Beginners want a small quadcopter with a propeller guard that they can fly in a living room, watch through on a phone, and carry in a jacket pocket. They will fly it into walls, land it badly and turn it over, and it should fly on afterwards. It should hold its height when the stick is released, and its lights should show which end is the front. The user points the camera by hand before take-off.

The craft takes our stock lithium pack: 3.7 V, 220 mAh, 6 g, and at most 25 × 17.5 × 7.5 mm, with two leads and a two-pin plug of 2.0 mm pitch. Our charging lead fits the same plug. The user changes the pack without tools. The craft answers to our 2.4 GHz handset.

We are a toy moulder with a small electronics line, and will build 200,000 a year. A mould may have one side slide at most. Assembly is by hand.

| Need | Target or limit |
|---|---|
| Overall size | at most 115 × 115 × 32 mm |
| Mass, ready to fly | at most 30 g |
| Mean power in hover | 7.5 W |
| Hover on one charge | 0.11 h |
| Lift at half charge | at least 1.2 × weight |
| Height hold, hands off | within 0.3 m |
| Flat wall or floor, met at any attitude | touches no propeller |
| Knocks | wall at 2 m/s, landing at 1 m/s; flies on |
| Camera aim | level to at least 25° down |
| Radio range in the open | 50 m |
| Cost of parts and assembly | at most US$ 9 |

## Design

**Lift from a small disc**

I expect about 26 g in all: 6 g of pack, 6 g of motors, 7 g of shells and lenses, 3 g of guard, and about 4 g of boards, propellers and small parts. Each of four rotors then carries 6.5 g.

The 115 mm limit would allow large propellers. With 4 mm between discs, 2 mm to the guard and a 2.3 mm rail, they could be 51 mm across. But at equal thrust the torque grows with the diameter. I estimate 0.33 mN m for a 37 mm propeller in hover, so a 51 mm one takes 0.33 × 51/37 = 0.45 mN m. A 6 × 12 mm brushed coreless motor is rated at 0.35 mN m. The large propeller therefore needs gears or a heavier motor, and the cost target rules against both. I take 37 mm propellers, pressed straight onto 0.8 mm motor shafts. Their 0.33 is an estimate close under the rating; above 26 × 0.35/0.33 = 27.6 g the craft needs a stronger motor.

In hover they turn at about 27,000 rpm. At 15,000 rpm/V, 0.55 A and 1.54 ohm, each motor sees 1.8 + 0.85 = 2.65 V, so four take 5.8 W. Electronics add about 0.8 W, which leaves some of the 7.5 W for losses. Full speed, 35,000 rpm, needs about 0.56 mN m against a peak of 0.6, so it is for bursts only. The motors' own bushes carry the thrust, 0.11 N at most.

The motor axes stand on a square of 41.4 mm, which leaves 4.4 mm between neighbouring discs. Diagonal rotors turn alike, so the craft yaws by speeding up one pair.

**Keeping walls off the blades**

Four separate rings are one way to guard the blades. At 2 mm clearance they need 4 × π × 43.3 = 544 mm of rail. One closed rail round all four discs needs about 350 mm. With a section of 2.3 × 2.7 mm in polypropylene, that saves about 1 g. I choose the single rail and draw it in between the rotors, which brings the width from 106.6 mm for a plain circle to 101 mm.

The rail's top stands at 28 mm, 0.5 mm above the hubs, so as drawn the craft can lie upside down without a hub touching. Four bent struts carry it. The nearest post leaves 2.1 mm to the blade tip.

I could mould the guard in one with a shell. But the guard should be tough and give way, while the motor sleeves must stay stiff and keep their grip. So the guard is an impact copolymer of polypropylene and the shells are ABS. The two mouldings scatter against each other, by an estimated ±0.35 mm over the 88 mm between opposite pegs. Round holes 1.68 mm across on 1.5 mm pegs would take up only about ±0.15 mm. I make them slots, 2.1 mm long and pointing outward, which take up nearly ±0.6 mm while the four together still centre the guard.

Under each strut runs a finger of the lower shell. The strap is 1.6 mm thick, and a keel makes it 3.7 mm deep. A wall at 2 m/s brings 0.5 × 0.026 × 2² = 0.05 J, or 10 N on average if the craft stops in 5 mm. I estimate that one arm bears 14 N on the rail before it yields, though its sharpest corners may start at 8 N. But a springy stop peaks at twice the average, 20 N, so the arm would yield. Before release, struts and fingers must be reshaped to take up the 0.05 J, and the gap to the blades widened to suit their flexing; that costs width and mass, so lift, hover power and hover time must be worked out again. This needs a test.

**One seam for motors, board and guard**

The shells meet at 11.6 mm above the floor. The motors could stand in the lower shell and be clamped from above, but then only 2.6 mm of each can would sit below the seam. I press them upward into sleeves of the upper shell, which enclose 9.4 mm of their length, and one moulding sets all four axes. The bore is 5.94 mm for a 6.0 mm can, with eight small crush ribs. The sleeves' windows are open at the top, so the mould needs no slide for them. A ledge in the lower shell, 0.2 mm under the can, keeps a loose motor from dropping.

The flight board is a cross of 0.8 mm glass epoxy whose arms lie between the shells. Four 8 mm screws clamp shells and board together. A square board inside the 24.7 mm waist would need its own screws and longer motor leads.

**Heat and air pressure**

Height comes from a barometer. Air pressure changes by about 12 Pa per metre, so 0.3 m is 3.6 Pa. The chip drifts by 0.5 Pa/K, and 7 K of warming uses up nearly the whole allowance. The video chip gives off 0.5 W. On a shared board it would sit beside the barometer, so I give it its own 17 mm board under the crown, 2.7 mm above the flight board, and accept a four-wire link. Inlets in the belly and four slots in the rear wall let air through. Open-cell foam keeps the propellers' wash off the barometer.

**Pack, camera and wires**

A door for the pack means another mould and a loose piece. Instead the pack slides in from the rear past a sprung tongue. The catch stands 1.7 mm high and the pack has 0.5 mm of headroom, so it cannot hop over. Ears stop the tongue after 2 mm, where a tongue 1.5 mm thick and 17.5 mm long is strained by 3 × 1.5 × 2/(2 × 17.5²) = 1.5 %. That is fair for ABS bent once, but pack changes repeat it, so the tongue's fatigue must be worked out. The gap under the ears takes the lower shell's one slide.

A servo for the camera would add a fifth drive, so the barrel turns on two trunnions, and a squeezed O-ring on each holds the angle. A fin under the barrel meets stops at level and at 30° down.

Supply current is about 2 A in hover and 4.3 A at most, through a plug for 9 A; pulling the plug is the off switch. The stock plug's type and rating, and the handset's protocol, must still be asked of the buyer. The motor leads loop in pockets inside the arms. Both aerials are plain wires of a quarter wave, 31 mm. The video one leaves through the right wall.

At this volume the hard plastic pieces we make are injection moulded, with about 1 mm walls in the shells. The lenses are frosted polystyrene over two white and two red LEDs. The feet are pressed silicone; foam and films are die cut.

**Putting it together**

The lenses are cemented in from outside, and the upper shell is laid on its back. Motors, video board and camera go in, then the flight board, whose motor leads are soldered while its underside is open. The guard's tongues drop into notches beside the motors, the lower shell closes over them, and eight screws go in from one side. The pack and propellers come last. With its four screws out, the guard should flex off without opening the body. A new motor needs a soldering iron.

**Against the brief**

- Size: met as drawn, 101 × 101 × 28 mm; to be checked again with the reshaped arms, which may add 14 mm of width at most.
- Mass: 26 g by estimate, before the arms are reshaped; to be weighed.
- Hover power: about 6.6 W before losses; to be tested.
- Hover time: just missed if hover draws the full 7.5 W: 0.22 Ah × 3.7 V / 7.5 W = 0.1085 h, with the pack run flat and no reserve. Hover must draw at most 7.4 W, and less again for a reserve; to be tested.
- Lift at half charge: I estimate 8.8 g a rotor, so 35.2/26 = 1.35; to be tested.
- Height hold and 50 m range: to be tested, once the barometer's warming is worked out.
- Flat walls and floors: at the sides met while the guard keeps its shape (rail 50.5 mm from the middle, discs 39.2 mm). Upside down, the blades clear by 1.8 mm and the hubs by 0.5 mm, less the motors' end play of about 0.3 mm; tolerances can use up the rest, so the rail must be raised.
- Knocks: missed at 2 m/s by the sum above; to be tested with the reshaped arms. Landing at 1 m/s isn't shown: the feet give 0.4 mm before the skid strikes, and its share of the 0.013 J must be worked out.
- Camera: met, 0 to 30°.
- Lights: the model doesn't say yet which lenses get the white LEDs; the board must put them in front.
- Pack change without tools: met by layout, with the craft held in the hand, since the catch's tongue swings down below the feet; it should free at about 3.5 N.
- Cost: not costed. Direct drive, hand tilt and a bay without a door serve it.

Some weak spots stay open. A hard knock can close the 2.1 mm between post and blade, and then only the controller's current limit and stall cut-off protect the motors; the pack's protection circuit guards only the cell. The rail lies just above the blade tips, so a thin edge can get in under it, and fingers can reach the blades from above or below. That last one could hurt a child, so box and manual warn to keep fingers, hair and eyes away. Grilles over and under the rotors would cost hover time, which has no reserve, and bar the way to propellers that are pressed on last. But I do not accept the blades untested: before release they must be blunted or softened until they cut no dummy finger at full speed. The model doesn't have these changes yet: it still shows the struts, the shell's fingers and the gap to the blades as they were before reshaping, and blades neither blunted nor softened. The pack's rear end is bare, and a knock could pierce it: the lower shell must get a shield there that still lets the pack slide in. The video chip's pins and supply range must be checked before boards are ordered.

design.py (build123d, millimetres) builds the pieces and their assembly, and ends with product, the parts list, where each made piece names the folder of its shop programs. Its other words: bodies: what moves as one, the first standing still; joins: how the copies of a body hold; joints: a tree, each at 0 in the pose drawn; holds_by: the pair that keeps a setting, or hand, or load; stops: copies that meet at the end of a range; cables: drawn only; order: each copy with the way it comes from, and how far; show: about six seconds of the product at work; yearly: how many are made in a year; spec: the ratings, loads, sizes and flows of such a product; drives: what moves each axis; tools: tool points with their payload; balances: it walks, flies, swims or balances; tolerances: datums, sizes and fits that matter, by piece. Part 1 of 2:

FILE: design.py
"""Pocket Wi-Fi quadcopter with a scalloped propeller guard. The camera looks along -y; the craft's own left is +x."""

import functools
import math

from build123d import *


# ---- Layout. An arm is drawn along +x: "r" runs out from the centre, "t" across it.
MOTOR_XY = 20.7
DOME_XY = 12.1
POD_R = MOTOR_XY * math.sqrt(2)
DOME_R = DOME_XY * math.sqrt(2)
ARMS = {"rear left": 45, "rear right": 135, "front right": 225, "front left": 315}
CLOCKWISE = ("rear right", "front left")
ANTICLOCKWISE = ("rear left", "front right")
BLADE_ANGLES = {"rear left": 140, "rear right": 36, "front right": 136, "front left": 45}
SEAM_Z = 11.6
WALL = 1.0
DRAFT = 1.0
LEAN = math.tan(math.radians(DRAFT))

# ---- Canopy
WAIST = 12.35  # half the width at the notch of each side
FLARE = 0.26  # each wall runs out from its notch at this slope
STAR_REACH = 10.0
CROWN_Z = 20.5
FACETS = [(CROWN_Z, 0.13, -0.36), (22.7, 0.16, -0.62), (22.6, -0.15, -0.45), (39.3, 2 * FLARE, -2.0)]  # height at the centre, slopes along and toward a wall
BEZEL_D, BEZEL_Z, BEZEL_ROUND = 9.1, 18.7, 0.7
LENS_D, LENS_TIP_Z, LENS_TIP_D, LENS_FACETS = 6.5, 20.9, 0.8, 8
LENS_SEAT_Z, LENS_RIM, LENS_LEDGE, LENS_PLAY, TUBE_BORE = 17.2, 1.15, 0.4, 0.2, 7.0  # the lens is cemented on a ledge
AIR_X, AIR_W, AIR_TOP_Z = (1.6, 4.6), 1.8, 14.3  # slots in the rear wall, up to the eaves, let warm air out
ARM_W, ARM_TOP_Z, ARM_BOTTOM_Z, ARM_ROUND = 6.0, 15.5, 7.9, 0.6
ARM_KEEL_W = 3.8  # a keel carries the body's floor on under each arm to the cup

# ---- Motor pods
MOTOR_D, MOTOR_L, MOTOR_TOP_Z, MOTOR_GRIP = 6.0, 12.0, 21.0, 0.06
MOTOR_Z = MOTOR_TOP_Z - MOTOR_L
SHAFT_D, SHAFT_L = 0.8, 5.0
SLEEVE_D, COLLAR_D, CUP_D = 7.95, 8.3, 8.0
CUP_FOOT_D = 7.2
POD_TOP_Z, COLLAR_Z, COLLAR_ROUND, CUP_Z = 22.0, 16.6, 0.1, 3.3
CAP_HOLE = 3.0
GRIP_L = 2.5  # the straight top of the bore that centres the can
RIB_SPREAD, RIB_CRUSH, RIB_Z = 9, 0.04, 13.2  # two sharp, straight ribs up each post of the sleeve keep the can from rocking and turning; they rise out of the drafted bore
SLEEVE_BAND = 0.04  # the bore and its ribs are held to this, plus or minus, on the diameter
WINDOW_W, WINDOW_Y, FRAME_Y = 2.5, 2.6, 3.65
SLOT_W, SLOT_TOP_Z, SLOT_R = 2.6, 7.4, 2.0
LEDGE_D, LEDGE_Z, CUP_PLAY = 5.2, MOTOR_Z - 0.2, 0.12
FOOT_D, SOLE_D = 6.4, 4.8
STEM_D, BARB_D, BARB_T, BARB_CONE = 2.4, 3.6, 0.8, 1.2

# ---- Lower body
FLOOR_Z = 5.9
BELLY_Z, BELLY_FRONT, BELLY_PAD_X, BELLY_PAD = 1.5, 10.6, 4.5, 0.5
SILL_BLEND = 9.0  # rounds the notch of the sill and of the belly under the camera
CELL_W, CELL_L, CELL_H, CELL_FRONT = 17.5, 25.0, 7.5, -7.8  # the whole pack at its largest: a 751723 pouch with its protection strip and wrap
CELL_PLAY, CELL_SWELL = 0.3, 0.5
BAY_X = CELL_W / 2 + 0.25
BAY_Z = BELLY_Z + WALL
CELL_REAR = CELL_FRONT + CELL_L
GRIP_Y, BAY_LEAD = 9.5, 0.6  # the belly's sides end here in a lead-in, and leave the cell's end free for finger and thumb
HOOD_X, HOOD_Y, HOOD_LEAD, HOOD_T = 7.0, 15.3, 1.5, 0.5  # covers the cell's end and leads it in
SKID_X, SKID_FRONT, SKID_Z, CATCH_Z = 8.4, -6.0, 0.4, 1.0  # the floor is thicker here, for the catch's tongue and the rail each side of it
CATCH_Y = CELL_REAR + CELL_PLAY
CATCH_W, CATCH_L, CATCH_H, CATCH_FLAT, CATCH_RAMP, CATCH_SLOT = 7.0, 17.5, 1.7, 1.5, 3.0, 1.1  # about 3.5 N frees the cell
EAR_X, EAR_T, CATCH_TRAVEL = 6.2, 0.9, 2.0  # after this travel the catch's ears land on the rails
EAR_Z = BAY_Z + CATCH_H - EAR_T
RAIL_END_Y = CATCH_Y + CATCH_FLAT + 0.5
VENT_W, VENT_L, VENT_AT, INLET_L, INLET_AT = 1.2, 5.0, (6.8, -2.5), 3.2, (6.7, -9.7)  # vents cool the cell, and inlets ahead of it feed the boards
CLIP_Y, CLIP_L, CLIP_GAP, CLIP_Z = 7.9, 1.6, 1.7, 3.4  # the cell's two leads are pressed in between this post and the belly
LEAD_D, LEAD_Z, LEAD_Y = 0.9, 10.3, (2.4, 6.6)
AERIAL_D, AERIAL_Y = 1.0, 4.4
LEAD_GAP, AERIAL_GAP = 0.68, 0.8  # the shells squeeze each lead to this
AERIAL_Z = SEAM_Z + AERIAL_GAP / 2
SOCKET_W, SOCKET_L, SOCKET_H, SOCKET_WALL = 5.4, 7.0, 3.6, 0.6
PLUG_PITCH, PLUG_GRIP, PLUG_NOSE, PLUG_L = 2.0, 0.04, 4.0, 6.0
FLANGE, FLANGE_T = 0.5, 1.0  # on socket and plug, for the fingers to pull on
SOCKET_AT, SOCKET_TURN = (19.9, -11.5, SOCKET_H / 2 + FLANGE), 17  # the pair hangs free on its leads, and lies on the floor beside the belly

# ---- Camera
BARREL_D, BARREL_FACE_Y, PINHOLE = 5.0, -12.9, 1.2
CAMERA_Z = 10.8
TAB_X, SILL_Z, NOTCH_X = 5.7, 7.8, 2.85
PIVOT_Y, BARREL_BACK, TILT = -10.5, 1.5, 30
TRUNNION_D, TRUNNION_PLAY, CHEEK_T = 1.6, 0.22, 1.0
RING_BORE, RING_CORD, RING_SQUEEZED = 1.5, 1.0, 0.78  # an O-ring on each trunnion holds the tilt
CHEEK_IN = BARREL_D / 2 + 0.02 + RING_SQUEEZED
CHEEK_X = CHEEK_IN + CHEEK_T
FIN_L, FIN_W, FIN_T, STOP_TOP_Z, FIN_FLOOR_Z = 3.8, 3.0, 0.95, 8.1, 6.65
MODULE_D, MODULE_L, MODULE_PLAY = 2.9, 3.0, 0.16
KEY_W, KEY_L, KEY_T, KEY_PLAY = (2.2, 1.2), 4.4, 0.4, 0.06  # the module's backing strip, wide end up

# ---- Guard
GUARD_R, GUARD_TOP_Z, RAIL_W, RAIL_H, RAIL_ROUND = 53.3, 28.0, 2.3, 2.7, 0.6
SCALLOP_R, SCALLOP_IN, CORNER_R = 19.0, 42.6, 2.6
STRUT_W, STRUT_TOP_Z, STRUT_ROUND, FINGER_Z = 4.2, 13.8, 0.4, 10.0
POST_T, POST_TOP_T, ELBOW_R = 3.4, 2.6, 3.0
POST_R = GUARD_R - 0.2  # the post's outer face at the seam
TONGUE_W, TONGUE_H = 2.4, 1.2
PEG_D, PEG_H, PEG_R, GUARD_PLAY = 1.5, 1.1, 44.0, 0.15  # with its four screws out, the guard flexes off pegs and collars
PEG_SLOT_L = 2.1  # each peg stands in a slot along its strut: the four centre the guard and leave it free to shrink
KEEL_W, KEEL_END_R, KEEL_RUN_OUT = 1.5, 49.6, 1.5
ROOT_W, ROOT_L, ROOT_BLEND = 7.6, 4.2, 2.5  # under the strut, the finger blends into its cup

# ---- Propeller, with z = 0 at the foot of its hub
PROP_Z = 22.5
HUB_D, HUB_FOOT_D, HUB_H = 3.0, 2.4, 5.0
PROP_BORE, PROP_BAND = 0.75, 0.03  # for the standard 0.8 mm motor shaft, and held to this, plus or minus
BLADE = [(0.4, 2.2), (2, 3.7), (4, 5.2), (7, 6.5), (10, 6.9), (13, 6.4), (15.5, 5.2), (17, 3.8), (17.9, 2.5), (18.5, 0.9)]  # radius, chord
ROOT_PITCH, TIP_PITCH, ROOT_Z, TIP_Z = 32, 15, 1.7, 2.4
BLADE_T, BLADE_EDGE = 0.8, 0.5

# ---- Boards and screws
BOARD_T = 0.8
BOARD_Z = SEAM_Z - BOARD_T
BOARD_GAP_X, BOARD_SETBACK = 7.3, 0.35  # beyond this the board lies between the shells
BOARD_NOTCH_X, BOARD_NOTCH_Y = 4.5, -7.4
VIDEO_W, VIDEO_T, VIDEO_Z, VIDEO_HOLE_XY = 17.0, 0.6, 14.3, 5.9
VIDEO_HOLES = [(VIDEO_HOLE_XY, VIDEO_HOLE_XY), (-VIDEO_HOLE_XY, -VIDEO_HOLE_XY)]
BAROMETER, BAROMETER_AT, FOAM_W, FOAM_T = (2.0, 2.5, 0.95), (7.4, -5.2), 4.0, 1.0  # open-cell foam, stuck by one stripe clear of the lid's port
FILM_W, FILM_L, FILM_T, FILM_Y = 18.6, 17.6, 0.2, 1.8  # wider than the cell's bay
PAD_W, PAD_L, PAD_T, PAD_Y = 10.0, 6.0, 0.9, 7.0
TAPE_W, TAPE_L, TAPE_T, TAPE_Y = 8.0, 3.0, 0.1, -5.6  # holds the camera's ribbon down ahead of its socket
MOTOR_PAD_R, MOTOR_PAD_T = 24.15, 1.1  # outside the screw, so that no lead passes a face that clamps
POCKET_R, POCKET_W, POCKET_Z, SOLDER_ROOM = 23.5, 2.6, 7.2, 1.3  # rooms for the motor's leads under the pads and for their solder above
CELL_PADS = [(10.2, 3.5), (10.6, 5.6)]  # plus, minus
LINK_SOCKET, LINK_PLUG, LINK_PITCH, LINK_AT = (6.6, 4.3, 1.4), (5.4, 3.4, 1.2), 1.2, (-7.0, -3.0)  # JST ACH, four ways
VIDEO_LINK_PADS = [(4.4 + 1.1 * k, -2.0) for k in range(4)]  # plus, minus, to the craft, from it
RIBBON_SOCKET, RIBBON_W, RIBBON_T, RIBBON_Y = (6.6, 3.2, 1.0), 5.4, 0.15, -0.9  # Hirose FH26, 17 ways at 0.3 mm pitch
RADIO_AERIAL_PAD, VIDEO_AERIAL_PAD = (3.4, 10.4), (2.3, 7.5)
SCREW_D, SCREW_PITCH, HEAD_D, HEAD_H = 1.4, 0.5, 2.5, 0.5  # thin pan head to JCIS 10-70, type 2
PILOT_D, CLEAR_D, BOSS_D = 1.1, 1.6, 2.8
HEAD_PLAY = 0.12  # round a shell screw's head
POST_CLEAR_D, POST_HEAD_PLAY = 1.8, 0.2  # ISO 273 coarse for the guard's screws, which stand far apart, and as much room round their heads
SCREW_L, SCREW_R, SCREW_SEAT_Z = 8.0, 22.1, FLOOR_Z + HEAD_H
POST_SCREW_L, POST_SCREW_R, POST_SEAT_Z = 5.0, POST_R - POST_T / 2 - 0.3, SEAM_Z - WALL
VIDEO_SCREW_L = 3.5

UP = (Align.CENTER, Align.CENTER, Align.MIN)
DOWN = (Align.CENTER, Align.CENTER, Align.MAX)
ONWARD = (Align.CENTER, Align.MIN, Align.CENTER)


def level(z):
    return Plane.XY.offset(z)


def on_arm(arm, r, t=0.0, z=0.0):
    """A point of one arm, in the craft's frame."""
    a = math.radians(ARMS[arm])
    return [r * math.cos(a) - t * math.sin(a), r * math.sin(a) + t * math.cos(a), z]


def four(part):
    """One copy on each arm."""
    return [part.rotate(Axis.Z, angle) for angle in ARMS.values()]


def wall_y(x, inset=0.0):
    """How far a wall stands from the centre at the seam, x to the side of its notch."""
    return WAIST + FLARE * abs(x) - inset * math.hypot(1, FLARE)


def star(inset=0.0):
    """Corners of the body's plan at the seam."""
    side = [(STAR_REACH, wall_y(STAR_REACH, inset)), (0, wall_y(0, inset)), (-STAR_REACH, wall_y(STAR_REACH, inset))]
    return [p for x, y in [(1, 0), (0, 1), (-1, 0), (0, -1)] for p in [(u * x - v * y, u * y + v * x) for u, v in side]]


def turned(profile, at=(0, 0, 0), rounds=()):
    """A solid of revolution about z from (radius, z) corners; rounds: (corner, radius)."""
    with BuildPart() as part:
        with BuildSketch(Plane.XZ) as section:
            Polygon(*profile, align=None)
            for corner, radius in rounds:
                fillet(section.vertices().sort_by_distance((*profile[corner], 0))[0], radius)
        revolve(axis=Axis.Z)
    return part.part.translate(at)


def prism(corners, z0, z1, taper=DRAFT, edge=0.0, blends=()):
    """A drafted block that narrows from z0 toward z1, up or down, with its far edges rounded; blends: (corner's place, radius)."""
    area = sum(a[0] * b[1] - a[1] * b[0] for a, b in zip(corners, corners[1:] + corners[:1]))
    with BuildPart() as part:
        with BuildSketch() as plan:
            Polygon(*(corners if area > 0 else corners[::-1]), align=None)
            for corner, radius in blends:
                fillet(plan.vertices().sort_by_distance((*corner, 0))[0], radius)
        extrude(amount=abs(z1 - z0), taper=taper)
        if edge:
            fillet(part.edges().group_by(Axis.Z)[-1], edge)
        if z1 < z0:
            mirror(about=Plane.XY, mode=Mode.REPLACE)
    return part.part.translate((0, 0, z0))


def block(x0, x1, y0, y1, z0, z1, taper=DRAFT, edge=0.0):
    return prism([(x0, y0), (x1, y0), (x1, y1), (x0, y1)], z0, z1, taper, edge)


def pin(d, at, z0, z1, lead=0.0):
    """A drafted pin or hole, d across at z0 and narrowing toward z1; lead: a chamfer that widens it at z0."""
    way, tip = math.copysign(1, z1 - z0), d / 2 - abs(z1 - z0) * LEAN
    mouth = [(d / 2 + lead, z0), (d / 2, z0 + way * lead)] if lead else [(d / 2, z0)]
    return turned([(0, z0), *mouth, (tip, z1), (0, z1)], (*at[:2], 0))


def both(part):
    """A part and its mirror image across the craft's middle."""
    return [part, part.mirror(Plane.YZ)]


def mirrored(half):
    """A plan from the corners of its +x half."""
    return [*half, *[(-x, y) for x, y in half[::-1] if x]]


def wall_strip(x, side, outer, inner):
    """Plan of the front (side -1) or rear (1) wall to x each side of its notch, between two insets."""
    return [(u, side * wall_y(u, outer)) for u in (-x, 0, x)] + [(u, side * wall_y(u, inner)) for u in (x, 0, -x)]


def across(outline, x0, x1):
    """An outline of (y, z) corners, extruded from x0 to x1."""
    with BuildPart() as part:
        with BuildSketch(Plane.YZ.offset(x0)):
            Polygon(*outline, align=None)
        extrude(amount=x1 - x0, dir=(1, 0, 0))
    return part.part


def arch(half, z0, top, x0, x1):
    """A round-headed opening, half wide at its springing and drafted down to z0, from x0 to x1."""
    spring = top - half
    foot = half + (spring - z0) * LEAN
    with BuildPart() as part:
        with BuildSketch(Plane.YZ.offset(x0)):
            with BuildLine():
                Polyline((-half, spring), (-foot, z0), (foot, z0), (half, spring))
                ThreePointArc((half, spring), (0, top), (-half, spring))
            make_face()
        extrude(amount=x1 - x0, dir=(1, 0, 0))
    return part.part


def on_pivot(d, half):
    """A cylinder on the camera's tilt axis."""
    with BuildPart() as part:
        with Locations((0, PIVOT_Y, CAMERA_Z)):
            Cylinder(d / 2, 2 * half, rotation=(0, 90, 0))
    return part.part


# ---------------------------------------------------------------- Upper shell
def canopy(inset, z0):
    """The faceted star: a quarter between two notches is cut by its facets, and repeated."""
    with BuildPart() as quarter:
        add(prism(star(inset - (SEAM_Z - z0) * LEAN), z0, CROWN_Z + 1))
        Box(30, 30, 30, align=Align.MIN, mode=Mode.INTERSECT)
        for height, along, toward in FACETS:
            top = (0, 0, height - inset * math.hypot(1, along, toward))
            for normal in [(-along, -toward, 1), (-toward, -along, 1)]:
                split(bisect_by=Plane(top, z_dir=normal), keep=Keep.BOTTOM)
    with BuildPart() as part:
        add([quarter.part.rotate(Axis.Z, angle) for angle in (0, 90, 180, 270)])
    return part.part


@functools.cache
def upper_skin():
    collar_top, sleeve_top = COLLAR_D / 2 - (COLLAR_Z - SEAM_Z) * LEAN * 0.75, SLEEVE_D / 2 - (POD_TOP_Z - COLLAR_Z) * LEAN * 0.75
    bezel_top = BEZEL_D / 2 - (BEZEL_Z - SEAM_Z) * LEAN
    with BuildPart() as limb:
        add(turned([(0, SEAM_Z), (BEZEL_D / 2, SEAM_Z), (bezel_top, BEZEL_Z), (0, BEZEL_Z)], (DOME_R, 0, 0), [(2, BEZEL_ROUND)]))
        add(block(DOME_R, POD_R, -ARM_W / 2, ARM_W / 2, SEAM_Z, ARM_TOP_Z, edge=ARM_ROUND))
        add(turned([(0, SEAM_Z), (COLLAR_D / 2, SEAM_Z), (collar_top, COLLAR_Z), (SLEEVE_D / 2, COLLAR_Z), (sleeve_top, POD_TOP_Z), (0, POD_TOP_Z)], (POD_R, 0, 0), [(2, COLLAR_ROUND), (4, 0.3)]))
    # Each sleeve has four flats, each with a window on the can
    with BuildPart() as windows:
        add(four(block(FRAME_Y - 0.1, 4.5, -2.6, 2.6, POD_TOP_Z + 0.5, COLLAR_Z)))
        add(four(block(WINDOW_Y - 0.1, 4.5, -WINDOW_W / 2 - 0.1, WINDOW_W / 2 + 0.1, POD_TOP_Z + 0.5, COLLAR_Z)))
    with BuildPart() as part:
        add([canopy(0, SEAM_Z), *four(limb.part)])
        add(four(windows.part.translate((POD_R, 0, 0))), mode=Mode.SUBTRACT)
        add(four(pin(LENS_D + LENS_PLAY + 0.06, (DOME_R, 0), BEZEL_Z + 0.3, LENS_SEAT_Z)), mode=Mode.SUBTRACT)
    return part.part


def crush_ribs():
    """V ribs round a motor's axis, from the cap down to a ramp at the foot."""
    crest, height = MOTOR_D / 2 - RIB_CRUSH, 0.4
    with BuildPart() as rib:
        add(prism([(crest, 0), (crest + height, -height), (crest + height, height)], MOTOR_TOP_Z + 0.1, RIB_Z, taper=0))
        split(bisect_by=Plane((crest + 0.3, 0, RIB_Z), z_dir=(1, 0, 0.3)))
    return [rib.part.rotate(Axis.Z, post + side * RIB_SPREAD).translate((POD_R, 0, 0)) for post in range(0, 360, 90) for side in (1, -1)]


def air_slots():
    return [slot for x in AIR_X for slot in both(arch(AIR_W / 2, SEAM_Z - 2, AIR_TOP_Z, wall_y(x) - 1.5, wall_y(x) + 0.6).rotate(Axis.Z, 90).translate((x, 0, 0)))]


@functools.cache
def upper_room():
    """The hollow of the upper shell, with its bosses left standing and every hole that opens downward."""
    low, bore = SEAM_Z - 1, (MOTOR_D - MOTOR_GRIP) / 2
    inner, ledge, under = ARM_W / 2 - WALL, LENS_D / 2 - LENS_LEDGE, LENS_SEAT_Z - WALL
    with BuildPart() as part:
        add([canopy(WALL, low), *four(block(POCKET_R, POCKET_R + SOLDER_ROOM, -inner, inner, low, SEAM_Z + SOLDER_ROOM))])
        # Tubes for the lenses, bosses for the screws
        add(four(pin(BEZEL_D - 0.15, (DOME_R, 0), BEZEL_Z, under - 0.3)), mode=Mode.SUBTRACT)
        add([pin(BOSS_D + 0.4, at, CROWN_Z, VIDEO_Z + VIDEO_T) for at in VIDEO_HOLES], mode=Mode.SUBTRACT)
        add([pin(PILOT_D, at, VIDEO_Z + VIDEO_T, VIDEO_Z + VIDEO_SCREW_L + 0.55, lead=0.2) for at in VIDEO_HOLES])
        with BuildPart(mode=Mode.PRIVATE) as limb:
            add(turned([(0, low), (TUBE_BORE / 2 + 0.1, low), (TUBE_BORE / 2, under - 0.3), (ledge + 0.02, under), (ledge, LENS_SEAT_Z), (0, LENS_SEAT_Z)], (DOME_R, 0, 0)))
            add(pin(PILOT_D, (SCREW_R, 0), SEAM_Z, SCREW_SEAT_Z + SCREW_L + 0.55, lead=0.2))
            add(turned([(0, low), (bore + 0.3, low), (bore + 0.28, SEAM_Z), (bore + 0.14, SEAM_Z + 0.4), (bore, MOTOR_TOP_Z - GRIP_L), (bore, MOTOR_TOP_Z), (CAP_HOLE / 2 + 0.03, MOTOR_TOP_Z), (CAP_HOLE / 2, POD_TOP_Z), (0, POD_TOP_Z)], (POD_R, 0, 0)))
            add(crush_ribs(), mode=Mode.SUBTRACT)
            # Notch for the guard's tongue
            add(block(POD_R + 2, POD_R + COLLAR_D / 2 + 0.3, -TONGUE_W / 2 - 0.12, TONGUE_W / 2 + 0.12, low, SEAM_Z + TONGUE_H + GUARD_PLAY))
        add(four(limb.part))
        add([camera_notch(), *air_slots()])
        # The shells pinch the aerial lead in this notch
        add(arch(AERIAL_D + 0.2, low, SEAM_Z + AERIAL_GAP, -wall_y(AERIAL_Y) - 0.8, -WAIST + 1).translate((0, AERIAL_Y, 0)))
    return part.part


def camera_notch():
    return arch(NOTCH_X, SILL_Z - 1, CAMERA_Z + NOTCH_X + 0.1, -wall_y(NOTCH_X) - 0.5, PIVOT_Y).rotate(Axis.Z, 90)


def hood():
    """It closes the rear wall over the cell and runs on to a lip, whose underside is the bay's lead-in."""
    roof = BAY_Z + CELL_H + CELL_SWELL
    with BuildPart() as part:
        for inset, z in [(WALL, roof), (WALL / 2, SEAM_Z + HOOD_T)]:
            add(prism(mirrored([(0, wall_y(0, inset)), (HOOD_X, wall_y(HOOD_X, inset)), (HOOD_X, HOOD_Y)]), SEAM_Z, z))
        split(bisect_by=Plane((0, HOOD_Y - HOOD_LEAD, roof), z_dir=(0, roof - SEAM_Z, HOOD_LEAD)))
    return part.part


def make_upper_shell():
    cheek_top = 17.2
    root = (cheek_top - CAMERA_Z) * LEAN
    with BuildPart() as tab:
        add(prism(wall_strip(TAB_X, -1, 0, WALL), SEAM_Z, SILL_Z))
        add(camera_notch(), mode=Mode.SUBTRACT)
    with BuildPart() as cheeks:
        add(both(block(CHEEK_IN - root, CHEEK_X + root, -wall_y(CHEEK_IN) + 0.3, PIVOT_Y + 1.8, cheek_top, CAMERA_Z)))
        add(canopy(WALL / 2, CAMERA_Z - 1), mode=Mode.INTERSECT)
        add(on_pivot(TRUNNION_D + TRUNNION_PLAY, CHEEK_X + 1), mode=Mode.SUBTRACT)
    y0, y1 = LEAD_Y[0] + 0.1, LEAD_Y[1] - 0.1
    with BuildPart() as part:
        add(upper_skin())
        add(upper_room(), mode=Mode.SUBTRACT)
        add([tab.part, cheeks.part, hood()])
        add(air_slots(), mode=Mode.SUBTRACT)
        # A tab grips the supply lead
        add(prism([(wall_y(y0), y0), (wall_y(y1), y1), (wall_y(y1, WALL), y1), (wall_y(y0, WALL), y0)], SEAM_Z, LEAD_Z + LEAD_GAP / 2))
    return part.part


# ---------------------------------------------------------------- Lower shell
def belly_plan():
    x = BAY_X + WALL
    front = -BELLY_FRONT - 0.2 * BELLY_PAD_X
    return mirrored([(0, -BELLY_FRONT), (BELLY_PAD_X, front - BELLY_PAD), (BELLY_PAD_X, front), (x, -BELLY_FRONT - 0.2 * x), (x, GRIP_Y)])


def bay_plan(front):
    """The cell's bay from its front corners back, flared toward its open rear."""
    wide = BAY_X + BAY_LEAD
    return mirrored([*front, (BAY_X, GRIP_Y - 2 * BAY_LEAD), (wide, GRIP_Y - 0.2), (wide, RAIL_END_Y + 5)])


def finger():
    """It carries the guard's strut."""
    side, half = [(POD_R, ROOT_W / 2), (POD_R + ROOT_L, STRUT_W / 2), (POST_R, STRUT_W / 2)], STRUT_W / 2 - 0.15
    with BuildPart() as part:
        # A V keel, at full depth from the cup to the post's screw
        add(across([(-half, FINGER_Z), (-KEEL_W / 2, ARM_BOTTOM_Z), (KEEL_W / 2, ARM_BOTTOM_Z), (half, FINGER_Z)], POD_R, KEEL_END_R))
        split(bisect_by=Plane((KEEL_END_R, 0, FINGER_Z), z_dir=(ARM_BOTTOM_Z - FINGER_Z, 0, KEEL_RUN_OUT)))
        add(prism(side + [(r, -t) for r, t in side[::-1]], SEAM_Z, FINGER_Z, blends=[((POD_R + ROOT_L, t * STRUT_W / 2), ROOT_BLEND) for t in (1, -1)]))
    return part.part


@functools.cache
def lower_skin():
    column = BEZEL_D / 2 - (SEAM_Z - FLOOR_Z) * LEAN
    with BuildPart() as limb:
        add(turned([(0, SEAM_Z), (BEZEL_D / 2, SEAM_Z), (column, FLOOR_Z), (0, FLOOR_Z)], (DOME_R, 0, 0), [(2, 0.5)]))
        add(across(mirrored([(ARM_KEEL_W / 2, FLOOR_Z), (ARM_W / 2 - (SEAM_Z - ARM_BOTTOM_Z) * LEAN, ARM_BOTTOM_Z), (ARM_W / 2, SEAM_Z)]), DOME_R, POD_R))
        add(turned([(0, SEAM_Z), (CUP_D / 2, SEAM_Z), (CUP_FOOT_D / 2, CUP_Z), (0, CUP_Z)], (POD_R, 0, 0), [(2, 0.4)]))
        add(finger())
    clip_x = BAY_X + WALL + CLIP_GAP
    with BuildPart() as part:
        add([prism(star(), SEAM_Z, FLOOR_Z, edge=0.4, blends=[((0, -WAIST), SILL_BLEND)]), *four(limb.part)])
        add(prism(belly_plan(), FLOOR_Z + WALL, BELLY_Z, edge=0.4, blends=[((0, -BELLY_FRONT), SILL_BLEND / 2)]))
        # The skid under the cell, relieved under the catch's tongue, and the clip for the cell's leads
        add(block(-SKID_X, SKID_X, SKID_FRONT, RAIL_END_Y, BAY_Z, SKID_Z))
        add(block(-CATCH_W / 2 - CATCH_SLOT, CATCH_W / 2 + CATCH_SLOT, CATCH_Y - CATCH_L, RAIL_END_Y + 1, SKID_Z, CATCH_Z), mode=Mode.SUBTRACT)
        add(block(clip_x - 0.1, clip_x + WALL, CLIP_Y, CLIP_Y + CLIP_L, FLOOR_Z + 0.5, CLIP_Z, edge=0.3))
    return part.part


@functools.cache
def cup_slots():
    """Four slots in each cup: three round-headed, and one that ends at the arm's keel."""
    slot = arch(SLOT_W / 2, CUP_Z - 1, SLOT_TOP_Z, SLOT_R, CUP_D / 2 + 0.3)
    with BuildPart() as part:
        add([slot.rotate(Axis.Z, angle) for angle in (0, 90, 270)])
        add(block(-CUP_D / 2 - 0.2, -SLOT_R, -SLOT_W / 2 - 0.1, SLOT_W / 2 + 0.1, CUP_Z - 1, FLOOR_Z))
    return four(part.part.translate((POD_R, 0, 0)))


@functools.cache
def lower_room():
    """The hollow of the lower shell, with its bosses and ribs left standing and every notch that opens upward."""
    high, floor, inner = SEAM_Z + 1, FLOOR_Z + WALL, ARM_W / 2 - WALL
    stop_y = PIVOT_Y + FIN_L * math.sin(math.radians(TILT))
    bore, root = (MOTOR_D + CUP_PLAY) / 2, (CAMERA_Z - BELLY_Z) * LEAN
    with BuildPart() as limb:
        add(pin(BEZEL_D - 2 * WALL, (DOME_R, 0), high, floor))
        # The pocket in which the motor's leads loop
        add([block(POCKET_R, POD_R, -inner, inner, high, ARM_BOTTOM_Z + WALL, edge=0.4), block(POCKET_R + 0.5, POD_R, -POCKET_W / 2, POCKET_W / 2, high, POCKET_Z, edge=0.4)])
        # A ledge under the motor, and the hole for the foot
        add(turned([(0, high), (bore + 0.18, high), (bore + 0.16, SEAM_Z), (bore + 0.025, SEAM_Z - 0.3), (bore, LEDGE_Z), (LEDGE_D / 2, LEDGE_Z), (LEDGE_D / 2 - 0.1, CUP_Z + WALL), (STEM_D / 2, CUP_Z + WALL), (STEM_D / 2, CUP_Z), (0, CUP_Z)], (POD_R, 0, 0)))
        # The rim is lowered where the board lies on it
        gap = [(BOARD_GAP_X, WAIST - 1), (BOARD_GAP_X, DOME_XY + BEZEL_D / 2 + 1)]
        gap = [((x + y) / math.sqrt(2), (y - x) / math.sqrt(2)) for x, y in gap] + [(POD_R - CUP_D / 2 + 0.5, ARM_W / 2 + 0.5)]
        add(prism(gap + [(r, -t) for r, t in gap[::-1]], high, BOARD_Z))
    nose = WALL - BELLY_FRONT
    with BuildPart() as part:
        add([prism(star(WALL - LEAN), high, floor, edge=0.3), *four(limb.part)])
        # The cell's bay opens to the rear
        add([prism(bay_plan([(0, nose), (BAY_X, nose - 0.2 * BAY_X)]), floor, BAY_Z, edge=0.4), prism(bay_plan([(BAY_X, 0)]), floor, high, taper=-DRAFT)])
        # Cheeks for the camera, and a wall across the bay, whose low middle also stops the camera
        add(both(block(CHEEK_IN - root, CHEEK_X + root, -WAIST - 1.5, CELL_FRONT + 0.05, BELLY_Z, CAMERA_Z)), mode=Mode.SUBTRACT)
        add(block(-CHEEK_IN - 0.3, CHEEK_IN + 0.3, stop_y - 0.1, CELL_FRONT + 0.05, BELLY_Z, STOP_TOP_Z), mode=Mode.SUBTRACT)
        add(both(block(CHEEK_IN + 0.3, BAY_X + WALL / 2, CELL_FRONT - WALL - 0.15, CELL_FRONT + 0.05, BELLY_Z, BAY_Z + CELL_H - 1)), mode=Mode.SUBTRACT)
        add([on_pivot(TRUNNION_D + TRUNNION_PLAY, CHEEK_X + 0.5), on_pivot(7.0, NOTCH_X - 0.2) & block(-5, 5, -WAIST - 2, PIVOT_Y, SILL_Z + 1, floor, taper=0)])
        # The fin swings in this pocket, whose front is the level stop
        add(block(-FIN_W / 2 - 0.4, FIN_W / 2 + 0.4, PIVOT_Y - FIN_T - 0.03, stop_y - 0.4, SILL_Z + 1, FIN_FLOOR_Z))
        add(prism(wall_strip(TAB_X + 0.2, -1, -0.5, WALL + 0.15), high, SILL_Z))
        add(block(WAIST - 1, WAIST + 3, *LEAD_Y, high, LEAD_Z - LEAD_GAP / 2))
        # Slots free the catch's tongue, the rails step down under its ears, and vents and inlets go through the floor
        add(both(block(CATCH_W / 2, CATCH_W / 2 + CATCH_SLOT, CATCH_Y - CATCH_L, RAIL_END_Y + 1, BAY_Z + 0.1, CATCH_Z)))
        add(both(block(CATCH_W / 2 + 0.5, EAR_X + 0.4, CELL_REAR, RAIL_END_Y + 1, BAY_Z + 0.1, EAR_Z - CATCH_TRAVEL)))
        for (x, y), across_x, along_y in [(VENT_AT, VENT_W, VENT_L), (INLET_AT, INLET_L, VENT_W)]:
            add(both(block(x - across_x / 2, x + across_x / 2, y - along_y / 2, y + along_y / 2, BAY_Z + 0.1, SKID_Z)))
    return part.part


@functools.cache
def screw_wells():
    """Counterbored holes through the arms and the fingers."""
    return [well for r, head, bore, z0, seat, top in [(SCREW_R, HEAD_D / 2 + HEAD_PLAY, CLEAR_D / 2, FLOOR_Z, SCREW_SEAT_Z, BOARD_Z),
                                                      (POST_SCREW_R, HEAD_D / 2 + POST_HEAD_PLAY, POST_CLEAR_D / 2, FINGER_Z, POST_SEAT_Z, SEAM_Z)]
            for well in four(turned([(0, z0), (head + 0.03, z0), (head, seat), (bore + (top - seat) * LEAN, seat), (bore, top), (0, top)], (r, 0, 0)))]


def catch():
    """The tongue's end: a square face behind the cell, a ramp that the cell or a fingertip presses down, and two ears."""
    top, tip, half = BAY_Z + CATCH_H, CATCH_Y + CATCH_FLAT + CATCH_RAMP, CATCH_W / 2
    with BuildPart() as part:
        add(prism(mirrored([(half, CATCH_Y), (half - 0.4, tip)]), CATCH_Z, top, taper=0))
        add(prism(mirrored([(EAR_X, CATCH_Y), (EAR_X - 0.1, CATCH_Y + CATCH_FLAT)]), EAR_Z, top, taper=0))
        split(bisect_by=Plane((0, tip, BAY_Z), z_dir=(0, CATCH_H, CATCH_RAMP)), keep=Keep.BOTTOM)
    return part.part


def make_lower_shell():
    with BuildPart() as part:
        add(lower_skin())
        add([lower_room(), *cup_slots(), *screw_wells()], mode=Mode.SUBTRACT)
        # Pegs for the guard, and the catch behind the cell
        add(four(turned([(0, SEAM_Z), (PEG_D / 2, SEAM_Z), (PEG_D / 2, SEAM_Z + PEG_H - 0.3), (PEG_D / 2 - 0.25, SEAM_Z + PEG_H), (0, SEAM_Z + PEG_H)], (PEG_R, 0, 0))))
        add(block(-CATCH_W / 2 - 0.2, CATCH_W / 2 + 0.2, CATCH_Y, RAIL_END_Y + 1, CATCH_Z, BAY_Z, taper=0), mode=Mode.SUBTRACT)
        add(catch())
    return part.part


# ---------------------------------------------------------------- Guard
def guard_plan(inset):
    with BuildSketch() as plan:
        Circle(GUARD_R - inset)
        with PolarLocations(SCALLOP_IN + SCALLOP_R, 4):
            Circle(SCALLOP_R + inset, mode=Mode.SUBTRACT)
        corners = [v for v in plan.vertices() if abs(math.hypot(v.X, v.Y) - GUARD_R + inset) < 0.01]
        fillet(corners, max(CORNER_R - inset, 0.6))
    return plan.sketch


def strut_side(sink=0.0):
    """The strut's upper and inner faces in side view: along the top, round the elbow, up the post; sink moves them into the strut."""
    inner, top, bend = POST_R - POST_T + sink, STRUT_TOP_Z - sink, ELBOW_R + sink
    with BuildLine() as line:
        knee = (inner + (GUARD_TOP_Z - RAIL_H - top) * LEAN, GUARD_TOP_Z - RAIL_H + 0.5)
        FilletPolyline((POD_R, top), (inner, top), knee, radius=bend)
        Polyline(knee, (GUARD_R - POST_TOP_T + sink, GUARD_TOP_Z - 0.3), (GUARD_R - POST_TOP_T + 0.9 + sink, GUARD_TOP_Z + 1))
    return line.line


def peg_slot():
    """A drafted slot along the strut, with a lead-in at its mouth."""
    width, depth, lead = PEG_D + GUARD_PLAY + 0.03, PEG_H + 0.2, 0.15
    with BuildPart() as part:
        for z, grow in [(SEAM_Z, lead), (SEAM_Z + lead, 0), (SEAM_Z + depth, -depth * LEAN)]:
            with BuildSketch(level(z)), Locations((PEG_R, 0)):
                SlotOverall(PEG_SLOT_L + 2 * grow, width + 2 * grow)
        loft(ruled=True)
    return part.part


def make_guard():
    rise = GUARD_TOP_Z - SEAM_Z
    with BuildPart() as rail:
        with BuildSketch(level(GUARD_TOP_Z - RAIL_H)):
            add(guard_plan(0))
            add(guard_plan(RAIL_W), mode=Mode.SUBTRACT)
        extrude(amount=RAIL_H)
        fillet(rail.edges().group_by(Axis.Z)[-1], RAIL_ROUND)
    with BuildPart() as hollow:
        with BuildSketch(Plane.XZ):
            with BuildLine():
                add(side := strut_side())
                Polyline(side.vertices().sort_by(Axis.Y)[-1], (POD_R, GUARD_TOP_Z + 1), (POD_R, STRUT_TOP_Z))
            make_face()
        extrude(amount=STRUT_W, both=True)
    half = STRUT_W / 2 + rise * LEAN / 2
    with BuildPart() as strut:
        add(block(POD_R + 1, POST_R + rise * LEAN / 2, -half, half, GUARD_TOP_Z, SEAM_Z, taper=DRAFT / 2))
        add(hollow.part, mode=Mode.SUBTRACT)
        fillet([e for e in strut.edges() if abs(e.center().Y) > STRUT_W / 2 - 0.1 and POD_R + 2 < e.center().X < POST_R - 1 and SEAM_Z + 1 < e.center().Z < GUARD_TOP_Z - RAIL_H], STRUT_ROUND)
        # The post runs out under the rail's rounded rim
        add(turned([(GUARD_R - RAIL_ROUND - 0.1, GUARD_TOP_Z + 1), (GUARD_R - RAIL_ROUND - 0.1, GUARD_TOP_Z - RAIL_H / 2), (GUARD_R + 1, GUARD_TOP_Z - RAIL_H / 2), (GUARD_R + 1, GUARD_TOP_Z + 1)]), mode=Mode.SUBTRACT)
        with Locations((POD_R, 0, SEAM_Z)):
            Cylinder(COLLAR_D / 2 + GUARD_PLAY, RAIL_H + 1, align=UP, mode=Mode.SUBTRACT)
        # The tongue under the collar, the slot for the peg and the hole for the screw
        add(block(POD_R + MOTOR_D / 2 + 0.2, POD_R + COLLAR_D / 2 + 1, -TONGUE_W / 2, TONGUE_W / 2, SEAM_Z, SEAM_Z + TONGUE_H))
        add(peg_slot(), mode=Mode.SUBTRACT)
        add(pin(PILOT_D + 0.05, (POST_SCREW_R, 0), SEAM_Z, POST_SEAT_Z + POST_SCREW_L + 0.8, lead=0.2), mode=Mode.SUBTRACT)
    with BuildPart() as part:
        add([rail.part, *four(strut.part)])
    return part.part


# ---------------------------------------------------------------- Propellers
def chord_plane(r):
    """The blade's section plane at radius r: x along the chord toward the leading edge of an anticlockwise blade."""
    f = r / BLADE[-1][0]
    pitch = math.radians(ROOT_PITCH + (TIP_PITCH - ROOT_PITCH) * f)
    return Plane((r, 0, ROOT_Z + (TIP_Z - ROOT_Z) * f), x_dir=(0, math.cos(pitch), math.sin(pitch)), z_dir=(1, 0, 0))


@functools.cache
def propeller():
    with BuildPart() as blade:
        for r, chord in BLADE:
            plane, edge = chord_plane(r), BLADE_EDGE / 2
            lean = edge * plane.x_dir.Z / plane.x_dir.Y  # the edges stand upright
            crown = (BLADE_T - BLADE_EDGE) * min(chord / 3, 1)
            with BuildSketch(plane):
                with BuildLine():
                    nose, tail = (chord / 2 + lean, edge), (-chord / 2 + lean, edge)
                    Polyline(tail, (-chord / 2 - lean, -edge), (chord / 2 - lean, -edge), nose)
                    ThreePointArc(nose, (lean, edge + crown), tail)
                make_face()
        loft()
    ball_z = HUB_H - HUB_D / 2
    with BuildPart() as part:
        with BuildSketch(Plane.XZ):
            with BuildLine():
                Polyline((0, HUB_H), (0, 0), (HUB_FOOT_D / 2, 0), (HUB_D / 2, 0.9), (HUB_D / 2, ball_z))
                RadiusArc((HUB_D / 2, ball_z), (0, HUB_H), -HUB_D / 2)
            make_face()
        revolve(axis=Axis.Z)
        add([blade.part, blade.part.rotate(Axis.Z, 180)])
        add(propeller_bore(), mode=Mode.SUBTRACT)
    return part.part


def propeller_bore():
    depth = MOTOR_TOP_Z + SHAFT_L - PROP_Z
    return turned([(0, 0), (PROP_BORE / 2 + 0.2, 0), (PROP_BORE / 2, 0.3), (PROP_BORE / 2, depth), (0, depth)])


def make_propeller_ccw():
    with BuildPart() as part:
        add(propeller())
    return part.part


def make_propeller_cw():
    with BuildPart() as part:
        add(propeller())
        mirror(about=Plane.XZ, mode=Mode.REPLACE)
    return part.part


# ---------------------------------------------------------------- Small mouldings
def lens_hollow():
    """The cone over the LED that keeps the lens's wall even."""
    top = LENS_TIP_Z - LENS_SEAT_Z - 1.4
    return turned([(0, 0), (LENS_D / 2 - 0.85, 0), (LENS_D / 2 - 0.9, 0.5), (0.3, top), (0, top)])


def make_light_lens():
    """A frosted, faceted cone; z = 0 is the face that seats on the bezel's ledge."""
    with BuildPart() as part:
        Cylinder(LENS_D / 2, LENS_RIM, align=UP)
        with BuildSketch(level(LENS_RIM)):
            RegularPolygon(LENS_D / 2 - 0.03, LENS_FACETS)
        with BuildSketch(level(LENS_TIP_Z - LENS_SEAT_Z)):
            RegularPolygon(LENS_TIP_D / 2, LENS_FACETS)
        loft(ruled=True)
        add(lens_hollow(), mode=Mode.SUBTRACT)
    return part.part


def key_strip(length, play, z0, z1):
    """The module's backing strip or its slot, along y with the wide end toward +y."""
    return [block(-(w + play) / 2, (w + play) / 2, 0, end * length / 2, z0, z1, taper=0) for w, end in zip(KEY_W, (1, -1))]


def barrel_bore():
    face = PIVOT_Y - BARREL_FACE_Y
    seat, bore = MODULE_L - BARREL_BACK, (MODULE_D + MODULE_PLAY) / 2
    with BuildPart() as part:
        add(turned([(0, -BARREL_BACK), (bore + 0.12, -BARREL_BACK), (bore + 0.03, 0.2 - BARREL_BACK), (bore, seat), (PINHOLE / 2, seat), (PINHOLE / 2, face), (0, face)]))
        add(key_strip(BARREL_D + 1, KEY_PLAY, -BARREL_BACK, KEY_T + 0.1 - BARREL_BACK))
    return part.part


def make_camera_barrel():
    """It looks along +z, the tilt axis is x, and the stop fin points to -y."""
    face, r = PIVOT_Y - BARREL_FACE_Y, BARREL_D / 2
    with BuildPart() as part:
        add(turned([(0, -BARREL_BACK), (r - BARREL_BACK * LEAN, -BARREL_BACK), (r, 0), (r - face * LEAN, face), (0, face)], rounds=[(1, 0.2), (3, 0.3)]))
        # Trunnions with their shoulders, and the stop fin
        Cylinder(TRUNNION_D / 2, 2 * CHEEK_X, rotation=(0, 90, 0))
        Cylinder(TRUNNION_D / 2 + 0.65, 2 * (CHEEK_IN - RING_SQUEEZED), rotation=(0, 90, 0))
        with Locations((0, -FIN_L, 0)):
            Box(FIN_W, FIN_L, FIN_T, align=(Align.CENTER, Align.MIN, Align.MIN))
        add(barrel_bore(), mode=Mode.SUBTRACT)
    return part.part


def make_foot():
    """z = 0 is the sole."""
    neck = CUP_Z + WALL
    tip = neck + BARB_T + BARB_CONE
    with BuildPart() as part:
        add(turned([(0, 0), (SOLE_D / 2, 0), (FOOT_D / 2, CUP_Z - 0.6), (FOOT_D / 2, CUP_Z), (0, CUP_Z)], rounds=[(1, 1.0), (2, 1.0)]))
        # Barbed stem
        add(turned([(0, CUP_Z), (STEM_D / 2, CUP_Z), (STEM_D / 2, neck), (BARB_D / 2, neck), (BARB_D / 2, neck + BARB_T), (STEM_D / 2 - 0.3, tip), (0, tip)]))
    return part.part


# ---------------------------------------------------------------- Boards and die-cut pieces
def flight_outline():
    lobe, arm = BEZEL_D / 2 - BOARD_SETBACK, ARM_W / 2 - BOARD_SETBACK
    x = BOARD_GAP_X + 0.15
    with BuildSketch() as plan:
        Polygon(*star(WALL + 0.3), align=None)
        with PolarLocations(0, 4):
            Polygon((x, x), (wall_y(x, 0.15), x), (wall_y(x + 1.5, 0.15), x + 1.5), (x + 1.5, wall_y(x + 1.5, 0.15)), (x, wall_y(x, 0.15)), align=None)
        with PolarLocations(DOME_R, 4, 45):
            Circle(lobe)
            Rectangle(POD_R - CUP_D / 2 - 0.3 - DOME_R, 2 * arm, align=(Align.MIN, Align.CENTER))
        with Locations((0, BOARD_NOTCH_Y - 5)):
            RectangleRounded(2 * BOARD_NOTCH_X, 10, 0.6, mode=Mode.SUBTRACT)
        with PolarLocations(SCREW_R, 4, 45):
            Circle(CLEAR_D / 2, mode=Mode.SUBTRACT)
    return plan.sketch


def make_flight_board():
    with BuildPart() as part:
        extrude(flight_outline(), amount=BOARD_T, dir=(0, 0, 1))
    return part.part


def video_outline():
    with BuildSketch() as plan:
        RectangleRounded(VIDEO_W, VIDEO_W, 1.5)
        with Locations(*VIDEO_HOLES):
            Circle(CLEAR_D / 2, mode=Mode.SUBTRACT)
    return plan.sketch


def make_video_board():
    with BuildPart() as part:
        extrude(video_outline(), amount=VIDEO_T, dir=(0, 0, 1))
    return part.part

def cut_pad(width, length, thickness):
    with BuildPart() as part:
        with BuildSketch():
            RectangleRounded(width, length, 1.0)
        extrude(amount=thickness)
    return part.part


def make_insulating_film():
    return cut_pad(FILM_W, FILM_L, FILM_T)


def make_cell_pad():
    return cut_pad(PAD_W, PAD_L, PAD_T)


def make_barometer_foam():
    return cut_pad(FOAM_W, FOAM_W, FOAM_T)


def make_ribbon_tape():
    return cut_pad(TAPE_W, TAPE_L, TAPE_T)


# ---------------------------------------------------------------- Bought parts
def make_motor():
    """Can, end cap, central tube with its two bushes, and magnet; z = 0 is the can's front face."""
    r, bush = MOTOR_D / 2, SHAFT_D / 2 + 0.02
    with BuildPart() as part:
        add(turned([(0, -MOTOR_L), (r, -MOTOR_L), (r, 0), (1.0, 0), (1.0, 0.5), (0, 0.5)], rounds=[(2, 0.3)]))
        add(turned([(0, 0.6 - MOTOR_L), (1.2, 0.6 - MOTOR_L), (1.2, 1.2 - MOTOR_L), (r - 0.3, 1.2 - MOTOR_L), (r - 0.3, -0.4), (1.0, -0.4), (1.0, -1.4), (2.1, -1.4), (2.1, -8.4), (bush, -8.4),
                    (bush, -7.2), (0.7, -7.2), (0.7, -0.8), (bush, -0.8), (bush, 0.5), (0, 0.5)]), mode=Mode.SUBTRACT)
    return part.part


def make_motor_rotor():
    """Shaft, commutator and cup winding."""
    r = SHAFT_D / 2
    with BuildPart() as part:
        add(turned([(0, 0.65 - MOTOR_L), (r, 0.65 - MOTOR_L), (r, -10.6), (0.8, -10.6), (0.8, -9.4), (2.55, -9.4), (2.55, -0.8), (2.25, -0.8), (2.25, -8.7), (r, -8.7), (r, SHAFT_L - 0.1), (r - 0.1, SHAFT_L), (0, SHAFT_L)]))
    return part.part


def make_camera_module():
    """z = 0 is its back; the lens stands in the barrel's pinhole."""
    with BuildPart() as part:
        Cylinder(MODULE_D / 2, MODULE_L, align=UP)
        add(key_strip(KEY_L, 0, 0, KEY_T))
        add(turned([(0, MODULE_L), (PINHOLE / 2 - 0.12, MODULE_L), (PINHOLE / 2 - 0.12, MODULE_L + 0.6), (0, MODULE_L + 0.6)], rounds=[(2, 0.3)]))
    return part.part


def make_friction_ring():
    with BuildPart() as part:
        Torus((RING_BORE + RING_CORD) / 2, RING_CORD / 2)
    return part.part


def make_barometer():
    with BuildPart() as part:
        Box(*BAROMETER, align=UP)
    return part.part


def make_cell():
    with BuildPart() as part:
        Box(CELL_W, CELL_L, CELL_H, align=(Align.CENTER, Align.MIN, Align.MIN))
        fillet(part.edges().filter_by(Axis.Y), 1.2)
        fillet(part.edges().group_by(Axis.Y)[0], 0.5)
    return part.part


def make_supply_socket():
    """Two pins at the standard 2.0 mm pitch; the leads enter at y = 0, and the mouth faces +y and has a keyway."""
    with BuildPart() as part:
        Box(SOCKET_W, SOCKET_L, SOCKET_H, align=ONWARD)
        Box(SOCKET_W + 2 * FLANGE, FLANGE_T, SOCKET_H + 2 * FLANGE, align=ONWARD)
        with Locations((0, SOCKET_L - PLUG_NOSE - 0.1, 0)):
            Box(SOCKET_W - 2 * SOCKET_WALL, SOCKET_L, SOCKET_H - 2 * SOCKET_WALL, align=ONWARD, mode=Mode.SUBTRACT)
        with Locations((0, SOCKET_L - PLUG_NOSE - 0.1, -SOCKET_H / 2)):
            Box(1.0, SOCKET_L, 3 * SOCKET_WALL, align=ONWARD, mode=Mode.SUBTRACT)
    return part.part


def make_cell_plug():
    """y = 0 is the shoulder that meets the socket's mouth; behind it is the grip, which ends in a flange."""
    with BuildPart() as part:
        with Locations((0, -PLUG_NOSE, 0)):
            Box(SOCKET_W - 2 * SOCKET_WALL + PLUG_GRIP, PLUG_NOSE, SOCKET_H - 2 * SOCKET_WALL + PLUG_GRIP, align=ONWARD)
        chamfer(part.edges().group_by(Axis.Y)[0], 0.3)
        with Locations((0, 0.5 - PLUG_NOSE, SOCKET_WALL - SOCKET_H / 2)):
            Box(0.9, PLUG_NOSE, 2 * SOCKET_WALL, align=ONWARD)
        Box(SOCKET_W, PLUG_L, SOCKET_H, align=ONWARD)
        with Locations((0, PLUG_L - FLANGE_T, 0)):
            Box(SOCKET_W + 2 * FLANGE, FLANGE_T, SOCKET_H + 2 * FLANGE, align=ONWARD)
    return part.part


def link_plug_body(grow):
    """The link's plug as it lies in its socket, flush with the top; one corner is cut off as its key."""
    x, y = LINK_PLUG[0] / 2 + grow, LINK_PLUG[1] / 2 + grow
    return prism([(x, y), (-x, y), (-x, -y), (x - 0.8, -y), (x, 0.8 - y)], LINK_SOCKET[2] - LINK_PLUG[2], LINK_SOCKET[2], taper=0)


def make_link_socket():
    """The plug is pressed in from above, and its wires lie in four notches toward +y."""
    with BuildPart() as part:
        Box(*LINK_SOCKET, align=UP)
        add(link_plug_body(0), mode=Mode.SUBTRACT)
        with Locations((0, LINK_SOCKET[1] / 2, LINK_SOCKET[2])), GridLocations(LINK_PITCH, 1, 4, 1):
            Box(0.7, 1.2, 1.0, align=DOWN, mode=Mode.SUBTRACT)
    return part.part


def make_link_plug():
    with BuildPart() as part:
        add(link_plug_body(PLUG_GRIP / 2))
    return part.part


def make_ribbon_socket():
    """It hangs from z = 0 with its mouth toward -y; the flip lock is shut."""
    with BuildPart() as part:
        Box(*RIBBON_SOCKET, align=DOWN)
        with Locations((0, -RIBBON_SOCKET[1] / 2, -RIBBON_SOCKET[2] / 2)):
            Box(RIBBON_W + 0.1, 2.2, 2 * RIBBON_T, align=ONWARD, mode=Mode.SUBTRACT)
    return part.part


def tapping_screw(length):
    with BuildPart() as part:
        add(turned([(0, -length), (SCREW_D / 2 - 0.2, -length), (SCREW_D / 2, 0.2 - length), (SCREW_D / 2, 0), (HEAD_D / 2, 0), (HEAD_D / 2, HEAD_H), (0, HEAD_H)], rounds=[(5, 0.25)]))
        with Locations((0, 0, HEAD_H)):
            Box(1.4, 0.35, 0.8, mode=Mode.SUBTRACT)
            Box(0.35, 1.4, 0.8, mode=Mode.SUBTRACT)
    return part.part


def make_shell_screw():
    return tapping_screw(SCREW_L)


def make_guard_screw():
    return tapping_screw(POST_SCREW_L)


def make_board_screw():
    return tapping_screw(VIDEO_SCREW_L)


def on_rotor(arm, z):
    return Location(on_arm(arm, POD_R, 0, z), (0, 0, BLADE_ANGLES[arm]))


def on_socket(x, y):
    """A point across and along the mated supply plug, in the craft's frame."""
    a = math.radians(SOCKET_TURN)
    return [SOCKET_AT[0] + x * math.cos(a) - y * math.sin(a), SOCKET_AT[1] + x * math.sin(a) + y * math.cos(a), SOCKET_AT[2]]


FILM_Z = BOARD_Z - FILM_T

if __name__ == "__main__":
    lens, foot, ring, motor, rotor = make_light_lens(), make_foot(), make_friction_ring(), make_motor(), make_motor_rotor()
    cw, ccw, screw, guard_screw, board_screw = make_propeller_cw(), make_propeller_ccw(), make_shell_screw(), make_guard_screw(), make_board_screw()
    assembly = Compound(children=[
        Location((0, 0, 0)) * make_upper_shell(),  # Upper shell-1
        Location((0, 0, 0)) * make_lower_shell(),  # Lower shell-1
        Location((0, 0, 0)) * make_guard(),  # Guard-1
        *[Location(on_arm(arm, DOME_R, 0, LENS_SEAT_Z)) * lens for arm in ARMS],  # Light lens
        *[Location(on_arm(arm, POD_R)) * foot for arm in ARMS],  # Foot
        *[on_rotor(arm, MOTOR_TOP_Z) * motor for arm in CLOCKWISE],  # Motor CW
        *[on_rotor(arm, MOTOR_TOP_Z) * rotor for arm in CLOCKWISE],  # Motor rotor CW
        *[on_rotor(arm, PROP_Z) * cw for arm in CLOCKWISE],  # Propeller CW
        *[on_rotor(arm, MOTOR_TOP_Z) * motor for arm in ANTICLOCKWISE],  # Motor CCW
        *[on_rotor(arm, MOTOR_TOP_Z) * rotor for arm in ANTICLOCKWISE],  # Motor rotor CCW
        *[on_rotor(arm, PROP_Z) * ccw for arm in ANTICLOCKWISE],  # Propeller CCW
        Location((0, PIVOT_Y, CAMERA_Z), (90, 0, 0)) * make_camera_barrel(),  # Camera barrel-1
        Location((0, PIVOT_Y + BARREL_BACK, CAMERA_Z), (90, 0, 0)) * make_camera_module(),  # Camera module-1
        *[Location((side * (CHEEK_IN - RING_SQUEEZED / 2), PIVOT_Y, CAMERA_Z), (0, 90, 0)) * ring for side in (1, -1)],  # Friction ring
        Location((0, 0, BOARD_Z)) * make_flight_board(),  # Flight board-1
        Location((0, 0, VIDEO_Z)) * make_video_board(),  # Video board-1
        Location((0, RIBBON_Y, VIDEO_Z)) * make_ribbon_socket(),  # Ribbon socket-1
        Location((*LINK_AT, SEAM_Z)) * make_link_socket(),  # Link socket-1
        Location((*LINK_AT, SEAM_Z)) * make_link_plug(),  # Link plug-1
        Location((*BAROMETER_AT, SEAM_Z)) * make_barometer(),  # Barometer-1
        Location((*BAROMETER_AT, SEAM_Z + BAROMETER[2])) * make_barometer_foam(),  # Barometer foam-1
        Location((0, TAPE_Y, VIDEO_Z - TAPE_T)) * make_ribbon_tape(),  # Ribbon tape-1
        Location((0, FILM_Y, FILM_Z)) * make_insulating_film(),  # Insulating film-1
        Location((0, PAD_Y, FILM_Z - PAD_T)) * make_cell_pad(),  # Cell pad-1
        Location((0, CELL_FRONT, BAY_Z)) * make_cell(),  # Cell-1
        Location(SOCKET_AT, (0, 0, SOCKET_TURN)) * make_supply_socket(),  # Supply socket-1
        Location(on_socket(0, SOCKET_L), (0, 0, SOCKET_TURN)) * make_cell_plug(),  # Cell plug-1
        *[Location(on_arm(arm, SCREW_R, 0, SCREW_SEAT_Z), (180, 0, 0)) * screw for arm in ARMS],  # Shell screw
        *[Location(on_arm(arm, POST_SCREW_R, 0, POST_SEAT_Z), (180, 0, 0)) * guard_screw for arm in ARMS],  # Guard screw
        *[Location((*at, VIDEO_Z), (180, 0, 0)) * board_screw for at in VIDEO_HOLES],  # Board screw
    ])

# ---------------------------------------------------------------- Wiring
# Rails
#   VBAT 3.7 V (4.2 charged), 2 A hovering and 4.3 A at most: cell (5.5 A, 11 A for a moment; its protection strip lies inside the pack)
#     > cell plug (9 A) > supply socket > 26 AWG pair > J1 of the flight board. Pulling the plug is the off switch.
#     It sags to 3.1 V at full throttle and half charge; U1 reads it, and eases the throttle so that it stays above 3.0 V.
#   +3V0, 40 mA: U5 of the flight board, for controller U1, inertial sensor U2, transceiver U3, barometer U4 and the two red LEDs.
#   +2V8, 30 mA: U2 of the video board (dropout 0.05 V), for the camera and the camera port of the video chip.
# Loads
#   Each motor, 0.55 A hovering, 0.9 A at full power and 2.4 A blocked: MOSFET Q1 to Q4 (5.7 A) with a flywheel diode, pads M1 to M4, a 32 AWG pair.
#     U1 reads a 30 milliohm shunt under each MOSFET. It holds each motor to 0.9 A by its duty, and stops all four after 0.2 s of stall, on low voltage or on lost signal.
#   Video chip, U1 of the video board, 140 mA and 0.5 W: straight from VBAT; a type that works from 2.8 to 5 V
#   White LEDs, 9 mA each: from VBAT, each switched to ground by its own pin of U1.
#   Camera: a 17-way ribbon with 8 data lines to the socket J2 of the video board. Link: four 30 AWG wires from J1 of the video board to the socket J2 of the flight board.
#   Aerials: two plain, unscreened wires of a quarter wave, 31 mm. The handset's lies inside the left wall; the Wi-Fi one leaves through the right wall.
MOTOR_LEAD_D, LINK_D = 0.45, 0.55
PLUG_WAY = [a - b for a, b in zip(on_socket(0, 1), SOCKET_AT)]


def wire(d, colour, *points):
    return {"d": d, "finish": f"{colour} plastic", "through": [["frame", list(at), list(way)] for at, way in points]}


def motor_lead(arm, side, colour):
    """A short loop from under the motor up to its pad, all within the arm's pocket."""
    way = [((POD_R - 1.7, 0.6, MOTOR_Z), (-0.3, 0, -0.95)), ((POD_R - 3.3, 0.7, POCKET_Z + 0.6), (-1, 0.1, 0)), ((MOTOR_PAD_R + 0.25, 0.85, MOTOR_Z + 0.2), (-0.25, 0.15, 0.95)),
           ((MOTOR_PAD_R, MOTOR_PAD_T, BOARD_Z), (0, 0.1, 1))]
    return wire(MOTOR_LEAD_D, colour, *[(on_arm(arm, r, side * t, z), on_arm(arm, dr, side * dt, dz)) for (r, t, z), (dr, dt, dz) in way])
